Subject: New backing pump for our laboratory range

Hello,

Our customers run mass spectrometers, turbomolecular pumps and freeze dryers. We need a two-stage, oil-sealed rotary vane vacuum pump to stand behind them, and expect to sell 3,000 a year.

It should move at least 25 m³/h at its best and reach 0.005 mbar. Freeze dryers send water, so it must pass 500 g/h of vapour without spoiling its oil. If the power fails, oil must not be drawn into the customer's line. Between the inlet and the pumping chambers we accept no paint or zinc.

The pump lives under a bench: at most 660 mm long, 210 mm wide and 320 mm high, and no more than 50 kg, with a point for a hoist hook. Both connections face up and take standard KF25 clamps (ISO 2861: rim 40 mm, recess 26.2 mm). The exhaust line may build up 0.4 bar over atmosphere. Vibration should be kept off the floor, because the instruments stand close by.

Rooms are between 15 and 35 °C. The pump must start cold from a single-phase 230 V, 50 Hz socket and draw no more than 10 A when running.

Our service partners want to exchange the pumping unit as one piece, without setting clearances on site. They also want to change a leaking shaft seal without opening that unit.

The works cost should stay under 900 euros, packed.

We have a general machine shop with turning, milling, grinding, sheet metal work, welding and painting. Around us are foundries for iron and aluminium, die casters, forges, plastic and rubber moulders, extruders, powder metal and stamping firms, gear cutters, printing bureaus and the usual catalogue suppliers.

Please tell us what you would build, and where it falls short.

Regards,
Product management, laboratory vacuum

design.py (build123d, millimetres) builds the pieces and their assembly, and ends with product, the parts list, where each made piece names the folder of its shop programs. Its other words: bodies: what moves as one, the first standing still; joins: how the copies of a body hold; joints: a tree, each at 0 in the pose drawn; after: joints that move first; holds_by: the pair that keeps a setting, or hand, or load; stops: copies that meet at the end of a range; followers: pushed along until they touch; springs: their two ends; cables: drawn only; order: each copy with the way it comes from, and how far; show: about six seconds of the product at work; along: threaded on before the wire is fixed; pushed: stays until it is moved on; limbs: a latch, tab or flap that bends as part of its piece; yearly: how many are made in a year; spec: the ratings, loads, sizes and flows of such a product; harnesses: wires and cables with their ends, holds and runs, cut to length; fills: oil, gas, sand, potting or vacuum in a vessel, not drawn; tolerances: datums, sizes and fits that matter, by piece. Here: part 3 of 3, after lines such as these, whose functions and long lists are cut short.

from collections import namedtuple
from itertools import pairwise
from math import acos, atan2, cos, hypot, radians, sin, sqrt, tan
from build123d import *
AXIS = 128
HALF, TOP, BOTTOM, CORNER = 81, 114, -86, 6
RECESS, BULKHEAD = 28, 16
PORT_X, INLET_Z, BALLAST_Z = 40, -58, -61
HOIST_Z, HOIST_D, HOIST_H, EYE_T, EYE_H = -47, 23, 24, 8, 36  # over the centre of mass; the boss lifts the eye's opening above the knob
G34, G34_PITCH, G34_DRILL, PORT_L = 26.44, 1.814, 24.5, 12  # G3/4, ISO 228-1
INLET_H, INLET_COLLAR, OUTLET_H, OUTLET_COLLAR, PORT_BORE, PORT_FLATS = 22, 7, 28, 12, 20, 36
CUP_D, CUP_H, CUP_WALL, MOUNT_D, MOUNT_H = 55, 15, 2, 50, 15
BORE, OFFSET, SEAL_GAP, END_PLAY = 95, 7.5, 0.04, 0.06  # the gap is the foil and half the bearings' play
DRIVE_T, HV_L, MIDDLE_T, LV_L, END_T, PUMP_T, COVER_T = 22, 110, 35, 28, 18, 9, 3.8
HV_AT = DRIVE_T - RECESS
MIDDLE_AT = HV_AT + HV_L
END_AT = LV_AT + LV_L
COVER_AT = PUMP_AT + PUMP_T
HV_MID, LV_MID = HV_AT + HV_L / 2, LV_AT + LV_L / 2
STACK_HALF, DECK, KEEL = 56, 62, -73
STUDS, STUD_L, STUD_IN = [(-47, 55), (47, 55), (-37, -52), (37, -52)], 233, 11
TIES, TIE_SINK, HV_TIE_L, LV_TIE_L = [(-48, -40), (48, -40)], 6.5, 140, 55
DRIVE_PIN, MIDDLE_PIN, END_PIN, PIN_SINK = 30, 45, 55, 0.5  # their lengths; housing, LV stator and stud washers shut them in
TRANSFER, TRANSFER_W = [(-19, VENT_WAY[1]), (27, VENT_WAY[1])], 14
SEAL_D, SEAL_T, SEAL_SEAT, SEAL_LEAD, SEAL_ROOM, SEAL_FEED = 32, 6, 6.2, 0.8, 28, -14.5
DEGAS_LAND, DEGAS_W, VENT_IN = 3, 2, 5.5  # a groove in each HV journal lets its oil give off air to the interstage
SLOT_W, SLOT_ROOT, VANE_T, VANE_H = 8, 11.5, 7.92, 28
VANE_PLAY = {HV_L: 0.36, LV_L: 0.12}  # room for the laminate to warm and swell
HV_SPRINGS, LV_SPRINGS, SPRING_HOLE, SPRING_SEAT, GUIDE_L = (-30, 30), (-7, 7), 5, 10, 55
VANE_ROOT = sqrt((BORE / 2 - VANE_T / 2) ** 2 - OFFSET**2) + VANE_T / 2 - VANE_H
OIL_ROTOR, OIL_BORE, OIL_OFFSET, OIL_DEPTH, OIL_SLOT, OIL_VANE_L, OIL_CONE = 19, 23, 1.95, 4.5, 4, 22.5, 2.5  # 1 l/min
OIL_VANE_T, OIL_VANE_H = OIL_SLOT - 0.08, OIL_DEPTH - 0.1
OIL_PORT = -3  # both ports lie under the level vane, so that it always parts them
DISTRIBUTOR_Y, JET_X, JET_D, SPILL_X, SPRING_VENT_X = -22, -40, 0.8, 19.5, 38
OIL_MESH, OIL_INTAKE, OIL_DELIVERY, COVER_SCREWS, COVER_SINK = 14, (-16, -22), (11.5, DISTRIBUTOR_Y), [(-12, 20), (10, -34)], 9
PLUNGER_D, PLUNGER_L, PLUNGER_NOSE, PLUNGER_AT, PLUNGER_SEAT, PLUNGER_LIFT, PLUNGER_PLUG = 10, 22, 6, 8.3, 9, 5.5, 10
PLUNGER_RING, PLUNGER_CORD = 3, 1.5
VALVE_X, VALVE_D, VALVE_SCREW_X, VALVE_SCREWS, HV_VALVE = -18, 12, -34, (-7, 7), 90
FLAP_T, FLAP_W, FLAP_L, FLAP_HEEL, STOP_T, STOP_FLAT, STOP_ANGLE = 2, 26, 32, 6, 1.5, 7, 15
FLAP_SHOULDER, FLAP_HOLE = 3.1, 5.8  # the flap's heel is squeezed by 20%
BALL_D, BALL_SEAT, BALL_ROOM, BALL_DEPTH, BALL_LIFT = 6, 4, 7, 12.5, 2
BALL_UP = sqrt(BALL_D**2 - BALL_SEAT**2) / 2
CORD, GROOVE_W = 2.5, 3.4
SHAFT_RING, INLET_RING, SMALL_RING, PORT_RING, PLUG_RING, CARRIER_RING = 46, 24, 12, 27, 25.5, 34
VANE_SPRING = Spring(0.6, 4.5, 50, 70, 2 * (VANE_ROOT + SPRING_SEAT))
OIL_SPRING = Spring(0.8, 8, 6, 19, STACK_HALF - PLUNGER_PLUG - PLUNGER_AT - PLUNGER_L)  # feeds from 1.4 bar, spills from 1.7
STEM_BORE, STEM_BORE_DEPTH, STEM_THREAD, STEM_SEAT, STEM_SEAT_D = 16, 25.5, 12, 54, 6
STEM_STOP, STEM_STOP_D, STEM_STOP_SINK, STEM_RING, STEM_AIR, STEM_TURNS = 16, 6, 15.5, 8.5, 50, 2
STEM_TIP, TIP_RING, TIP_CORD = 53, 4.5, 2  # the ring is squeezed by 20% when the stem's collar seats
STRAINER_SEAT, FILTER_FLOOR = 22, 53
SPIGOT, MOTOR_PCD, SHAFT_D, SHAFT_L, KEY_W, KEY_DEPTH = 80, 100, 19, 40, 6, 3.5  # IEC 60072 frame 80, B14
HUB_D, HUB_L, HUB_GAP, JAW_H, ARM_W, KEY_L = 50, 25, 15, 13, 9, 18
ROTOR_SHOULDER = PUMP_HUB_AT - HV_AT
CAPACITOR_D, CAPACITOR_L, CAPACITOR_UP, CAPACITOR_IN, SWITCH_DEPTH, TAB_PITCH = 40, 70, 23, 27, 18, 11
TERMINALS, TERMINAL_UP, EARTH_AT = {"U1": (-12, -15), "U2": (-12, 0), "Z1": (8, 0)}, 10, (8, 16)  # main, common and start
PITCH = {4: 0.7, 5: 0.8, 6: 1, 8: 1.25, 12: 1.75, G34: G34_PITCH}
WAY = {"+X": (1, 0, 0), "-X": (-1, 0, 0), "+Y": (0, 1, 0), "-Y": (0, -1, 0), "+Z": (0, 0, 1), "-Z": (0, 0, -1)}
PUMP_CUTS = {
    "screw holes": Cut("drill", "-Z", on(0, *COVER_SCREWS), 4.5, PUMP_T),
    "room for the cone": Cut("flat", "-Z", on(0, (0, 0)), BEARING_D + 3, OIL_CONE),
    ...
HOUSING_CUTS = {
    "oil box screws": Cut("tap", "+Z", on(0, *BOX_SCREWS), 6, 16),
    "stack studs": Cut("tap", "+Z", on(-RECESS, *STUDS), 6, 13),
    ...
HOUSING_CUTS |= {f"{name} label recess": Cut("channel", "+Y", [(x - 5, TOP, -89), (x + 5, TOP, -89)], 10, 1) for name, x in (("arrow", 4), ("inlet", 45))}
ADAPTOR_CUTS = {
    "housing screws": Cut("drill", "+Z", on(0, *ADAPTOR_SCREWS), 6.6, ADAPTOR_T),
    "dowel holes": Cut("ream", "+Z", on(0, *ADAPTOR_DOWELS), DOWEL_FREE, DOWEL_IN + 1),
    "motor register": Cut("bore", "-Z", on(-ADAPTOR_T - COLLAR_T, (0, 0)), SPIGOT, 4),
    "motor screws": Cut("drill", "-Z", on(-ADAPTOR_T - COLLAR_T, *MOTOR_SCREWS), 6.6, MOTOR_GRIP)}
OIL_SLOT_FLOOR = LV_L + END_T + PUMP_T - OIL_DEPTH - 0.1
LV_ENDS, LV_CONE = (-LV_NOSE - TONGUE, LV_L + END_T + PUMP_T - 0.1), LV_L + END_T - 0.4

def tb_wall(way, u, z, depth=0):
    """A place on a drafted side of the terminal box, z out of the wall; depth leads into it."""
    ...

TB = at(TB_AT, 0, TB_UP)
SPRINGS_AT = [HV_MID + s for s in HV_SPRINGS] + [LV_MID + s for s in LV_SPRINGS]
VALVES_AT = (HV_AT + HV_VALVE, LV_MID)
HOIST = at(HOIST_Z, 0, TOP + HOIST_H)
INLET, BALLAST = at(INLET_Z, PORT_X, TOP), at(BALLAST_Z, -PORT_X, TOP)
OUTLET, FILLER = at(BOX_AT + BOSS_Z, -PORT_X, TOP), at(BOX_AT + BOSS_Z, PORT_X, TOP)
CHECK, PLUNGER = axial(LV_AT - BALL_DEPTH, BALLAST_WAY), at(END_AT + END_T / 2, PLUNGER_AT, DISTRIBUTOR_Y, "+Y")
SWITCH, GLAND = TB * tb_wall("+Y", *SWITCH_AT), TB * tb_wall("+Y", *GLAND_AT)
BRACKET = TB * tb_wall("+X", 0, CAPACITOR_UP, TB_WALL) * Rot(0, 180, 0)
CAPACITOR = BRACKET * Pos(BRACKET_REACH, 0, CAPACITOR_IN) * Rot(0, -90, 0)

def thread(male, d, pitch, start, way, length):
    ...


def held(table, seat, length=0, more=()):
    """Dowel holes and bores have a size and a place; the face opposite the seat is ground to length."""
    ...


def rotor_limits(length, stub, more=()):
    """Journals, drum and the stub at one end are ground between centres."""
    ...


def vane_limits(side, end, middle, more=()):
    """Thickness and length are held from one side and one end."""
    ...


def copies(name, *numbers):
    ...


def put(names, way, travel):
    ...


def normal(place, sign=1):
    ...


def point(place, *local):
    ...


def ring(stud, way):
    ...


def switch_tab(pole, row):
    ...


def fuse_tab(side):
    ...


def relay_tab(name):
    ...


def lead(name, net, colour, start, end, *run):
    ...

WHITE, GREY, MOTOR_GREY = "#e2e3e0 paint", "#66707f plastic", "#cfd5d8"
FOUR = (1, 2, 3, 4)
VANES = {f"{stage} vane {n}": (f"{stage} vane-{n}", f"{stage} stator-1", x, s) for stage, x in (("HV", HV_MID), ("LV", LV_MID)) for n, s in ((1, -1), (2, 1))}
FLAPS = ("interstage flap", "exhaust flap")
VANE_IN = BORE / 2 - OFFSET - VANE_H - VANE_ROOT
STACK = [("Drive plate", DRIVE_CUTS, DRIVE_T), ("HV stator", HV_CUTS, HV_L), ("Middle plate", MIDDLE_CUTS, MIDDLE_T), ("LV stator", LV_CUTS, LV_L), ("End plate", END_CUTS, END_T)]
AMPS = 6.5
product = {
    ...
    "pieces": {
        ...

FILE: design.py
        "Blanking plug": {"bought": "blanking plug M16x1.5", "finish": MOTOR_GREY + " plastic", "material": "PA6", "grams": 3, "threads": [thread(True, 16, 1.5, (0, 0, 0), "+Z", 8)]},
        "Lock nut": {"bought": "gland lock nut M16x1.5", "finish": "grey plastic", "material": "PA6", "grams": 1, "threads": [thread(False, 16, 1.5, (0, 0, 5), "+Z", 5)]},
        "Rubber mount": {"bought": "rubber buffer 50 x 15 with M8 insert", "finish": "black rubber", "material": "rubber NR", "grams": 55, "threads": [thread(False, 8, 1.25, (0, 0, MOUNT_H), "+Z", 10)]},
        **{name: {"bought": "radial shaft seal 22x32x6 FKM, pressure type for 5 bar", "finish": "black rubber", "material": "rubber FKM", "grams": 6} for name in ("Shaft seal", "Tail seal")},
        "Sight glass": {"bought": "oil sight glass G3/4", "finish": "clear", "material": "glass", "grams": 30, "threads": [thread(True, G34, G34_PITCH, (0, 0, 0), "+Z", 10)]},
        "Inlet strainer": {"bought": "stainless mesh strainer cup 24 mm", "finish": "stainless steel", "material": "stainless steel 304", "grams": 3},
        "Oil strainer": {"bought": f"rimmed stainless mesh filter disc {OIL_MESH} mm", "finish": "stainless steel", "material": "stainless steel 304", "grams": 0.3},
        "Ballast filter": {"bought": "sintered bronze breather filter M5", "finish": "brass", "material": "sintered bronze", "grams": 3, "threads": [thread(True, 5, 0.8, (0, 0, 0), "+Z", 5)]},
        "Key": {"bought": "parallel key DIN 6885 A 6x6x18", "finish": "steel", "material": "steel C45", "grams": 5},
        "Hoist eye, thread lock": {"bought": "lifting eye bolt DIN 580 M8", "finish": "zinc steel", "material": "steel", "grams": 60, "threads": [thread(True, 8, 1.25, (0, 0, 0), "+Z", 13)]},
        "Panel screw": {"bought": "slotted pan head screw ISO 1580 M5x12", "finish": "stainless steel", "material": "stainless steel 304", "grams": 3, "threads": [thread(True, 5, 0.8, (0, 0, 0), "+Z", 12)]},
        "Capacitor screw": {"bought": "nylon pan head screw ISO 7045 M4x8", "finish": "black plastic", "material": "PA66", "grams": 0.3, "threads": [thread(True, 4, 0.7, (0, 0, 0), "+Z", 8)]},
        "Flap screw, thread lock": {"bought": "slotted shoulder screw DIN 923 M4x3", "finish": "steel", "material": "steel", "grams": 2, "threads": [thread(True, 4, 0.7, (0, 0, -FLAP_SHOULDER), "+Z", 6)]},
        "Box spring washer": {"bought": "spring lock washer DIN 7980 M6", "finish": "steel", "material": "spring steel", "grams": 0.6},
        "Joint O-ring": {"bought": "O-ring 116 x 1.5 FKM", "finish": "black rubber", "material": "rubber FKM", "grams": 1.2},
        # The plugs' rings are stretched on, and are drawn at their free size
        **{f"{name} O-ring": {"bought": f"ORING {bore}x{cord}", "material": "rubber FKM"} for name, bore, cord in (
            ("Plate", SHAFT_RING, CORD), ("Inlet", INLET_RING, CORD), ("Ballast", SMALL_RING, CORD), ("Port", PORT_RING, CORD), ("Plug", PLUG_RING, CORD),
            ("Carrier", CARRIER_RING, CORD), ("Seat", TIP_RING, TIP_CORD), ("Distributor", PLUNGER_RING, PLUNGER_CORD))},
        **{name: {"bought": size, "finish": "steel"} for size, names in {
            "ISO4762 M4x10": ("Baffle screw, thread lock",), "ISO4762 M4x12": ("Carrier screw, thread lock", "Terminal box screw"), "ISO4762 M6x16": ("Stop screw, thread lock",),
            f"ISO4762 M6x{HV_TIE_L}": ("HV tie screw",), f"ISO4762 M6x{LV_TIE_L}": ("LV tie screw",), "ISO10642 M4x20": ("Cover screw, thread lock",),
            f"ISO2338 5x{DRIVE_PIN}": ("Drive dowel",), f"ISO2338 5x{MIDDLE_PIN}": ("Middle dowel",), f"ISO2338 5x{END_PIN}": ("End dowel",),
            f"ISO4026 M12x{PLUNGER_PLUG}": ("Distributor plug, thread lock",),
            "ISO4762 M6x25": ("Motor screw",), "ISO4762 M6x30": ("Box screw",), "ISO4762 M6x35": ("Adaptor screw",), "ISO4762 M8x10": ("Foot screw, thread lock",),
            "ISO4762 M8x16": ("Runner screw, thread lock",),
            "ISO4026 M5x12": ("Set screw, thread lock",), "ISO4026 M6x6": ("Feed plug, thread lock",), "TAPPING 3.5x13": ("Lid screw", "Fuse block screw", "Relay screw"),
            "ISO2338 6x16": ("Dowel",), f"ISO2338 3x{GUIDE_L}": ("Guide pin",),
            "CLINCH M4": ("Clinch nut",), "ISO7040 M8": ("Capacitor nut",), "DIN137 M4": ("Spring washer",),
            f"ROD M6x{STUD_L}": ("Stud",), "ISO7089 M6": ("Stud washer",), "ISO4032 M6": ("Stud nut",), f"BALL {BALL_D}": ("Valve ball",)}.items() for name in names},
    },
    "bodies": {
        "frame": ["Housing-1"],
        "rotor": ["Motor shaft-1", "Spider-1", "HV rotor-1", "LV rotor-1", *copies("Coupling hub", 1, 2), *copies("Key", 1, 2), *copies("Set screw, thread lock", 1, 2)],
        # The guide pins float inside the springs between both vanes, and are carried with the first
        "HV vane 1": ["HV vane-1", *copies("Guide pin", 1, 2)], "HV vane 2": ["HV vane-2"],
        "LV vane 1": ["LV vane-1", *copies("Guide pin", 3, 4)], "LV vane 2": ["LV vane-2"],
        "oil vane": ["Oil vane-1"],
        "ballast": ["Ballast stem-1", "Ballast knob-1", "Ballast O-ring-2", "Seat O-ring-1"],
        "ballast check": ["Valve ball-1"],
        "distributor": ["Distributor plunger-1", "Distributor O-ring-1"],
    },
    "joins": [
        *[[dowel, "Housing-1", "press"] for dowel in copies("Dowel", *FOUR)],
        *[[f"Foot cup-{n}", f"Rubber mount-{n}", "press"] for n in FOUR],
        ["Shaft seal-1", "Seal carrier-1", "press"], ["Tail seal-1", "End plate-1", "press"],  # lips and oversize rubber cases are drawn as plain rings
        ["Oil strainer-1", "Oil pump body-1", "press"], ["Ballast knob-1", "Ballast stem-1", "overmould"],
        ["Switch-1", "Terminal box-1", "snap"], ["Fuse-1", "Fuse block-1", "snap"], ["Lid pad-1", "Terminal lid-1", "glue"], ["Lid gasket-1", "Terminal lid-1", "glue"],
        *[[nut, "Capacitor bracket-1", "press"] for nut in copies("Clinch nut", 1, 2)],
    ],
    "joints": [
        {"name": "shaft", "type": "hinge", "on": "frame", "moves": "rotor", "at": [0, 0, AXIS], "axis": WAY["-X"]},
        *[{"name": name, "type": "slide", "on": "rotor", "moves": name, "at": [x, s * VANE_ROOT, AXIS], "axis": [0, s, 0], "range": [VANE_IN, VANE_IN + 2 * OFFSET]} for name, (_, _, x, s) in VANES.items()],
        {"name": "oil vane", "type": "slide", "on": "rotor", "moves": "oil vane", "at": [COVER_AT - OIL_DEPTH / 2, 0, AXIS], "axis": WAY["+Y"], "range": [-OIL_OFFSET, OIL_OFFSET]},
        {"name": "ballast", "type": "screw", "on": "frame", "moves": "ballast", "at": point(BALLAST, 0, 0, 0), "axis": WAY["+Z"], "pitch": PITCH[STEM_THREAD],
         "range": [0, 360 * STEM_TURNS], "holds_by": ["Ballast O-ring-2", "Housing-1"]},
        # Pressure lifts ball and plunger only as far as the flow needs, and their springs end the travel
        *[{"name": name, "type": "slide", "on": "frame", "moves": name, "at": point(seat, 0, 0, z), "axis": normal(seat), "range": [0, lift], "holds_by": "load"}
          for name, seat, z, lift in (("ballast check", CHECK, BALL_UP, BALL_LIFT), ("distributor", PLUNGER, PLUNGER_L / 2, PLUNGER_LIFT))],
    ],
    "limbs": [{"name": name, "of": flap, "box": [[-FLAP_W, STOP_FLAT, -1], [FLAP_W, FLAP_L, FLAP_T + 1]], "at": [x, VALVE_SCREW_X + STOP_FLAT, AXIS + DECK + FLAP_T], "axis": WAY["+X"], "range": [0, STOP_ANGLE]}
              for name, flap, x in zip(FLAPS, copies("Valve flap", 1, 2), VALVES_AT)],
    "stops": [{"joint": "ballast", "at": 0, "between": ["Ballast stem-1", "Housing-1"]},
              {"joint": "ballast", "at": 360 * STEM_TURNS, "between": ["Ballast stem-1", "Stop screw, thread lock-1"]},
              {"joint": "ballast check", "at": 0, "between": ["Valve ball-1", "Middle plate-1"]},
              {"joint": "distributor", "at": 0, "between": ["Distributor O-ring-1", "End plate-1"]}],
    "followers": [*[{"joint": name, "between": [vane, stator], "toward": 1} for name, (vane, stator, *_) in VANES.items()],
                  {"joint": "oil vane", "between": ["Oil vane-1", "Oil pump body-1"], "pushed": True}],
    "springs": [{"copy": f"Vane spring-{n}", "from": [f"{stage} vane 1", [x, -VANE_SPRING.fitted_length / 2, AXIS]], "to": [f"{stage} vane 2", [x, VANE_SPRING.fitted_length / 2, AXIS]]}
                for n, stage, x in zip(FOUR, ("HV", "HV", "LV", "LV"), SPRINGS_AT)]
    + [{"copy": "Check spring-1", "from": ["ballast check", point(CHECK, 0, 0, 2 * BALL_UP)], "to": ["frame", point(CHECK, 0, 0, BALL_DEPTH)]},
       {"copy": "Oil valve spring-1", "from": ["distributor", point(PLUNGER, 0, 0, PLUNGER_L)], "to": ["frame", point(PLUNGER, 0, 0, PLUNGER_L + OIL_SPRING.fitted_length)]}],
    "harnesses": [
        # The cord goes on for 2 m to a moulded plug, and the motor's own nuts clamp the ring terminals
        {"name": "Mains cord", "after": "Terminal box screw-4",
         "ends": {"mains": {"by": "open", "at": point(GLAND, 0, 0, 75), "out": normal(GLAND, -1)},
                  "jacket": {"by": "strip", "at": point(GLAND, 0, 0, -12), "along": normal(GLAND, -1)},
                  "fuse": fuse_tab(1), "switch": switch_tab(1, 1), "earth": ring(EARTH_AT, "+X")},
         "holds": {"gland": {"by": "Cable gland-1", "at": point(GLAND, 0, 0, 15), "along": normal(GLAND, -1)}},
         "runs": [["mains", 60, "gland", 27, "jacket"], ["jacket", 130, point(TB, 33, 28, 30), point(TB, 32, -25, 25), "fuse"],
                  ["jacket", 160, point(TB, 30, 28, 34), point(TB, -35, 10, 34), "switch"], ["jacket", 105, point(TB, 30, 42, 14), point(TB, 20, 34, 26), point(TB, 33, 20, 18), "earth"]],
         "cables": [{"kind": "3x1.0 mains cable", "d": 6.3, "from": "mains", "to": "jacket",
                     "cores": [["L", "1", "1", "brown", AMPS], ["N", "2", "2", "blue", AMPS], ["PE", "3", "3", "green-yellow", 0]]}],
         "wires": [["L", "jacket.1", "fuse.1", "1.0 mm2 brown", AMPS], ["N", "jacket.2", "switch.1", "1.0 mm2 blue", AMPS], ["PE", "jacket.3", "earth.1", "1.0 mm2 green-yellow"]]},
        lead("Fuse lead", "L fused", "brown", fuse_tab(-1), switch_tab(-1, 1), 112, point(TB, -76, -36, 28), point(TB, -78, 0, 32)),
        # The starting current through the relay's coil (L to M) closes L to S, which feeds the start winding through the capacitor.
        lead("Relay lead", "L switched", "brown", switch_tab(-1, -1), relay_tab("L"), 54, point(TB, -65, 6, 38)),
        lead("Motor lead U1", "main", "brown", relay_tab("M"), ring(TERMINALS["U1"], "-X"), 64, point(TB, -48, -16, 36)),
        lead("Motor lead U2", "N switched", "blue", switch_tab(1, -1), ring(TERMINALS["U2"], "-X"), 56),
        {"name": "Capacitor leads", "after": "Terminal box screw-4",
         "ends": {"capacitor": {"on": "Capacitor-1", "by": "lead", "at": point(CAPACITOR, 8, 8, CAPACITOR_L), "out": normal(CAPACITOR), "row": WAY["+Z"], "pitch": 6},
                  "relay": relay_tab("S"), "Z1": ring(TERMINALS["Z1"], "+X")},
         "runs": [["capacitor", 170, point(TB, 36, 30, 24), point(TB, 20, -8, 32), point(TB, -45, -27, 40), "relay"], ["capacitor", 75, point(TB, 34, 32, 22), "Z1"]],
         "wires": [["start", "capacitor.1", "relay.1", "0.75 mm2 black"], ["start winding", "capacitor.2", "Z1.1", "0.75 mm2 black"]]},
    ],
    "tolerances": {
        "Housing": held(HOUSING_CUTS, (0, DECK - 6, -RECESS)), "Motor adaptor": held(ADAPTOR_CUTS, (0, TOP - 2, 0)),
        **{name: held(table, (-38, 55, 0), length) for name, table, length in STACK},
        "Oil pump body": held({name: PUMP_CUTS[name] for name in ("chamber",)}, (0, 22, 0), PUMP_T, [{"at": (0, OIL_BORE / 2, PUMP_T - OIL_DEPTH), "place": 0.02}]),
        "HV rotor": rotor_limits(HV_L, (0, 0.01 - SHAFT_D / 2, ROTOR_SHOULDER - HUB_L / 2)),
        "LV rotor": rotor_limits(LV_L, (0, OIL_ROTOR / 2 - 0.03, OIL_SLOT_FLOOR),  # its ground end runs close under the oil pump's cover
                                 [{"at": (0, OIL_ROTOR / 3, LV_ENDS[1]), "place": 0.02, "ra": 0.4}, {"at": (OIL_ROTOR / 3, 0, OIL_SLOT_FLOOR), "place": 0.05}]),
        **{f"{stage} vane": vane_limits((0, VANE_T / 2, VANE_H / 2), ((length - VANE_PLAY[length]) / 2, 0, VANE_H / 2), (0, 0, VANE_H / 2)) for stage, length in (("HV", HV_L), ("LV", LV_L))},
        "Oil vane": vane_limits((0, OIL_VANE_T / 2, OIL_VANE_H / 2), (0, 0, 0), (0, 0, OIL_VANE_H / 2),
                                [{"at": (s * OIL_VANE_L / 2, 0, OIL_VANE_H / 2), "size": "js9", "position": 0.03} for s in (-1, 1)]),
        "together": [[a[0], b[0]] for a, b in pairwise(STACK)],
    },
    "fills": [{"in": "Oil box-1", "of": "mineral oil", "litres": 1.3}],
    "order": [
        {"put": ["Housing-1"]},
        put(copies("Runner", 1, 2), "-Z", 20), put(copies("Runner screw, thread lock", *FOUR), "-Z", 50),
        put(copies("Rubber mount", *FOUR), "-Z", 20), put(copies("Foot screw, thread lock", *FOUR), "+Z", 30), put(copies("Foot cup", *FOUR), "-Z", 20),
        put(copies("Dowel", 1, 2), "+X", 50), put(copies("Dowel", 3, 4), "-X", 20), put(copies("Stud", *FOUR), "+X", 50),

        # A band holds each pair of vanes in while the rotor enters its stator.
        {"group": "cartridge", "steps": [
            {"put": ["HV stator-1"]}, put("Joint O-ring-1", "-X", 10), put("Joint O-ring-2", "+X", 10),
            {"group": "HV rotor", "steps": [{"put": ["HV rotor-1"]}, put("HV vane-1", "-Y", 40), put(copies("Vane spring", 1, 2), "+Y", 80), put(copies("Guide pin", 1, 2), "+Y", 80), put("HV vane-2", "+Y", 40)]},
            put("@HV rotor", "-X", 150),
            {"group": "drive plate", "steps": [{"put": ["Drive plate-1"]}, put("Feed plug, thread lock-1", "-Z", 20), put("Feed plug, thread lock-2", "+Z", 20)]},
            put("@drive plate", "-X", 90),
            {"group": "middle plate", "steps": [{"put": ["Middle plate-1"]}, put("Feed plug, thread lock-3", "-Z", 20), put("Feed plug, thread lock-4", "+Z", 20)]},
            put("@middle plate", "+X", 40), put(copies("HV tie screw", 1, 2), "-X", 160), put(copies("Drive dowel", 1, 2), "-X", 40), put(copies("Middle dowel", 1, 2), "+X", 50),
            put("Valve ball-1", "+X", 20), put("Check spring-1", "+X", 20),
            {"group": "LV stator", "steps": [{"put": ["LV stator-1"]}, put("Joint O-ring-3", "-X", 10), put("Joint O-ring-4", "+X", 10)]},
            put("@LV stator", "+X", 20),
            {"group": "LV rotor", "steps": [{"put": ["LV rotor-1"]}, put("LV vane-1", "-Y", 40), put(copies("Vane spring", 3, 4), "+Y", 80), put(copies("Guide pin", 3, 4), "+Y", 80), put("LV vane-2", "+Y", 40)]},
            put("@LV rotor", "+X", 60),
            {"group": "end plate", "steps": [{"put": ["End plate-1"]}, put("Feed plug, thread lock-5", "-Z", 20), put("Feed plug, thread lock-6", "-Y", 20),
                                             {"group": "plunger", "steps": [{"put": ["Distributor plunger-1"]}, put("Distributor O-ring-1", "-Y", 10)]},
                                             put("@plunger", "+Y", 60), put("Oil valve spring-1", "+Y", 40), put("Distributor plug, thread lock-1", "+Y", 20)]},
            put("@end plate", "+X", 40), put(copies("LV tie screw", 1, 2), "+X", 70), put(copies("End dowel", 1, 2), "+X", 70),
            put("Tail seal-1", "+X", 30), put("Oil pump body-1", "+X", 20), put(["Oil vane-1", "Oil strainer-1"], "+X", 20),
            put("Oil pump cover-1", "+X", 20), put(copies("Cover screw, thread lock", 1, 2), "+X", 30),
            put(copies("Valve flap", 1, 2), "+Z", 20), put(copies("Flap stop", 1, 2), "+Z", 20), put(copies("Flap screw, thread lock", *FOUR), "+Z", 20),
            put(["Plate O-ring-1", "Inlet O-ring-1", "Ballast O-ring-1"], "-X", 60)]},
        put("@cartridge", "+X", 280), put(copies("Stud washer", *FOUR), "+X", 20), put(copies("Stud nut", *FOUR), "+X", 20),
        put("Baffle-1", "+Z", 30), put(copies("Baffle screw, thread lock", 1, 2), "+Z", 40),
        put("Gasket-1", "+X", 210), put("Oil box-1", "+X", 210), put(copies("Box spring washer", *FOUR), "+X", 220), put(copies("Box screw", *FOUR), "+X", 220),
        put("Inlet strainer-1", "+Z", 30), put(copies("Port O-ring", 1, 2), "+Z", 10), put(["Inlet flange-1", "Outlet flange-1"], "+Z", 20),
        put("Port O-ring-3", "+X", 10), put("Sight glass-1", "+X", 20),
        {"group": "filler", "steps": [{"put": ["Oil plug-1"]}, put("Plug O-ring-1", "-Z", 20)]}, put("@filler", "+Z", 20),
        {"group": "drain", "steps": [{"put": ["Oil plug-2"]}, put("Plug O-ring-2", "-X", 20)]}, put("@drain", "+X", 20),
        {"group": "carrier", "steps": [{"put": ["Seal carrier-1"]}, put(["Shaft seal-1", "Carrier O-ring-1"], "+X", 20)]},
        put("@carrier", "-X", 80), put(copies("Carrier screw, thread lock", 1, 2, 3), "-X", 70),
        # The knob is moulded round the stem's knurl, not pushed on
        {"group": "ballast", "steps": [{"put": ["Ballast stem-1"]}, put("Ballast knob-1", "+Z", 30), put("Ballast O-ring-2", "-Z", 55), put("Seat O-ring-1", "-Z", 10)]},
        put("@ballast", "+Z", 70), put("Stop screw, thread lock-1", "-Y", 40), put("Ballast filter-1", "-Y", 40),
        put("Hoist eye, thread lock-1", "+Z", 20),
        put("Key-2", "-Z", 10), put("Coupling hub-2", "-X", 60), put("Set screw, thread lock-2", "-Z", 16), put("Spider-1", "-X", 30),
        {"group": "motor", "steps": [{"put": ["Motor-1", "Motor shaft-1"]}, put("Key-1", "+Z", 10), put("Coupling hub-1", "+X", 40), put("Set screw, thread lock-1", "+Z", 16),
                                     put("Motor adaptor-1", "+X", 70), put(copies("Motor screw", *FOUR), "+X", 50)]},
        put("@motor", "-X", 170), *[{"put": copies("Adaptor screw", n, n + 1), "path": [[-40, 0, 0], [0, 40 * s, 0]]} for n, s in ((1, -1), (3, 1))],
        put("Side panel-1", "-Y", 20), put(copies("Panel screw", 1, 2), "-Y", 20), put("Side panel-2", "+Y", 20), put(copies("Panel screw", 3, 4), "+Y", 20),
        {"group": "terminal box", "steps": [{"put": ["Terminal box-1"]}, put(["Switch-1", "Cable gland-1"], normal(SWITCH), 40), put("Lock nut-1", normal(GLAND, -1), 15),
                                            put("Blanking plug-1", normal(tb_wall("-Y", 0, 0)), 20), put("Lock nut-2", normal(tb_wall("-Y", 0, 0), -1), 15),
                                            put("Fuse block-1", "+Z", 40), put("Fuse block screw-1", "+Z", 50), put("Fuse-1", "+Z", 40),
                                            put("Start relay-1", "+Z", 50), put(copies("Relay screw", 1, 2), "+Z", 50),
                                            {"group": "capacitor", "steps": [{"put": ["Capacitor bracket-1"]}, put(copies("Clinch nut", 1, 2), normal(BRACKET), 10),
                                                                             put("Capacitor-1", "+Y", 20), put("Capacitor nut-1", "-Y", 20)]},
                                            put("@capacitor", tuple(BRACKET.y_axis.direction), 60), put(copies("Capacitor screw", 1, 2), normal(BRACKET, -1), 20)]},
        put("Base gasket-1", "+Z", 30), put("@terminal box", "+Z", 40), put(copies("Spring washer", *FOUR), "+Z", 60), put(copies("Terminal box screw", *FOUR), "+Z", 60),
        {"group": "lid", "steps": [{"put": ["Terminal lid-1"]}, put("Lid gasket-1", "-Z", 10)]},
        put("@lid", "+Z", 20), put(copies("Lid screw", *FOUR), "+Z", 25), put("Lid pad-1", "+Z", 10),
    ],
    "show": [{"move": {"ballast": 360 * STEM_TURNS}, "seconds": 1.5}, {"move": {"shaft": 1080}, "seconds": 3.5, "steady": True}, {"move": {"ballast": 0}, "seconds": 1.5}],
    "spec": {
        "volts": 230, "watts": 750, "rpm": 1440, "mbar": 0.001, "grams": 44000, "range_c": [13, 40],  # watts at the shaft; the mains give about 1100
        "mates": [["Inlet flange-1", "KF25 flange", point(INLET, 0, 0, INLET_H), WAY["+Z"]], ["Outlet flange-1", "KF25 flange", point(OUTLET, 0, 0, OUTLET_H), WAY["+Z"]]],
        "flows": [{"of": "air", "bar": 1, "in": point(INLET, 0, 0, INLET_H - 4), "out": [HV_MID, 41, AXIS + 15]},
                  {"of": "air", "bar": 1, "in": [HV_MID, -41, AXIS + 15], "out": [LV_MID, 41, AXIS + 15]},
                  *[{"of": "air", "bar": 0.5, "in": [x, VALVE_X, AXIS + DECK - 10], "out": point(OUTLET, 0, 0, OUTLET_H - 4), "open": {flap: STOP_ANGLE}, "shut": {flap: 0}}
                    for flap, x in zip(FLAPS, VALVES_AT)],
                  {"of": "air", "bar": 1, "in": [BALLAST_Z, 6.5 - FILTER_FLOOR, AXIS + TOP - STEM_AIR], "out": [LV_MID, -41, AXIS + 15],
                   "open": {"ballast": 360 * STEM_TURNS, "ballast check": BALL_LIFT}, "shut": {"ballast": 0, "ballast check": BALL_LIFT}},
                  {"of": "mineral oil", "bar": 1.8, "in": [COVER_AT + 2, OIL_INTAKE[0], AXIS + OIL_INTAKE[1]], "out": [COVER_AT - 2, -13, AXIS + OIL_PORT]},
                  *[{"of": "mineral oil", "bar": 1.8, "in": [COVER_AT - 2, 13, AXIS + OIL_PORT], "out": out, "open": {"distributor": PLUNGER_LIFT}, "shut": {"distributor": 0}}
                    for out in ([END_AT - 2, JET_X, AXIS + DISTRIBUTOR_Y], [3 - RECESS, 0, AXIS + SEAL_FEED])],
                  {"of": "mineral oil", "bar": 1, "in": [HV_AT - VENT_IN, 0, AXIS + 14], "out": [MIDDLE_AT + 7, TRANSFER[1][0], AXIS + TRANSFER[1][1]]}],
        "loads": [{"joint": "shaft", "newton_metres": 5}, {"in": "Oil box-1", "bar": 0.5}, {"joint": "ballast", "newton_metres": 4},
                  {"on": "Hoist eye, thread lock-1", "newtons": 450, "way": WAY["+Z"], "at": point(HOIST, 0, 0, EYE_H - EYE_T)}],
        "vacuum": ["Inlet flange-1", "Inlet strainer-1", "Housing-1", *(f"{name}-1" for name, *_ in STACK), "HV rotor-1", "LV rotor-1",
                   *(vane for vane, *_ in VANES.values()), *copies("Vane spring", *FOUR), *copies("Guide pin", *FOUR), *copies("Valve flap", 1, 2), *copies("Joint O-ring", *FOUR)],
    },
}
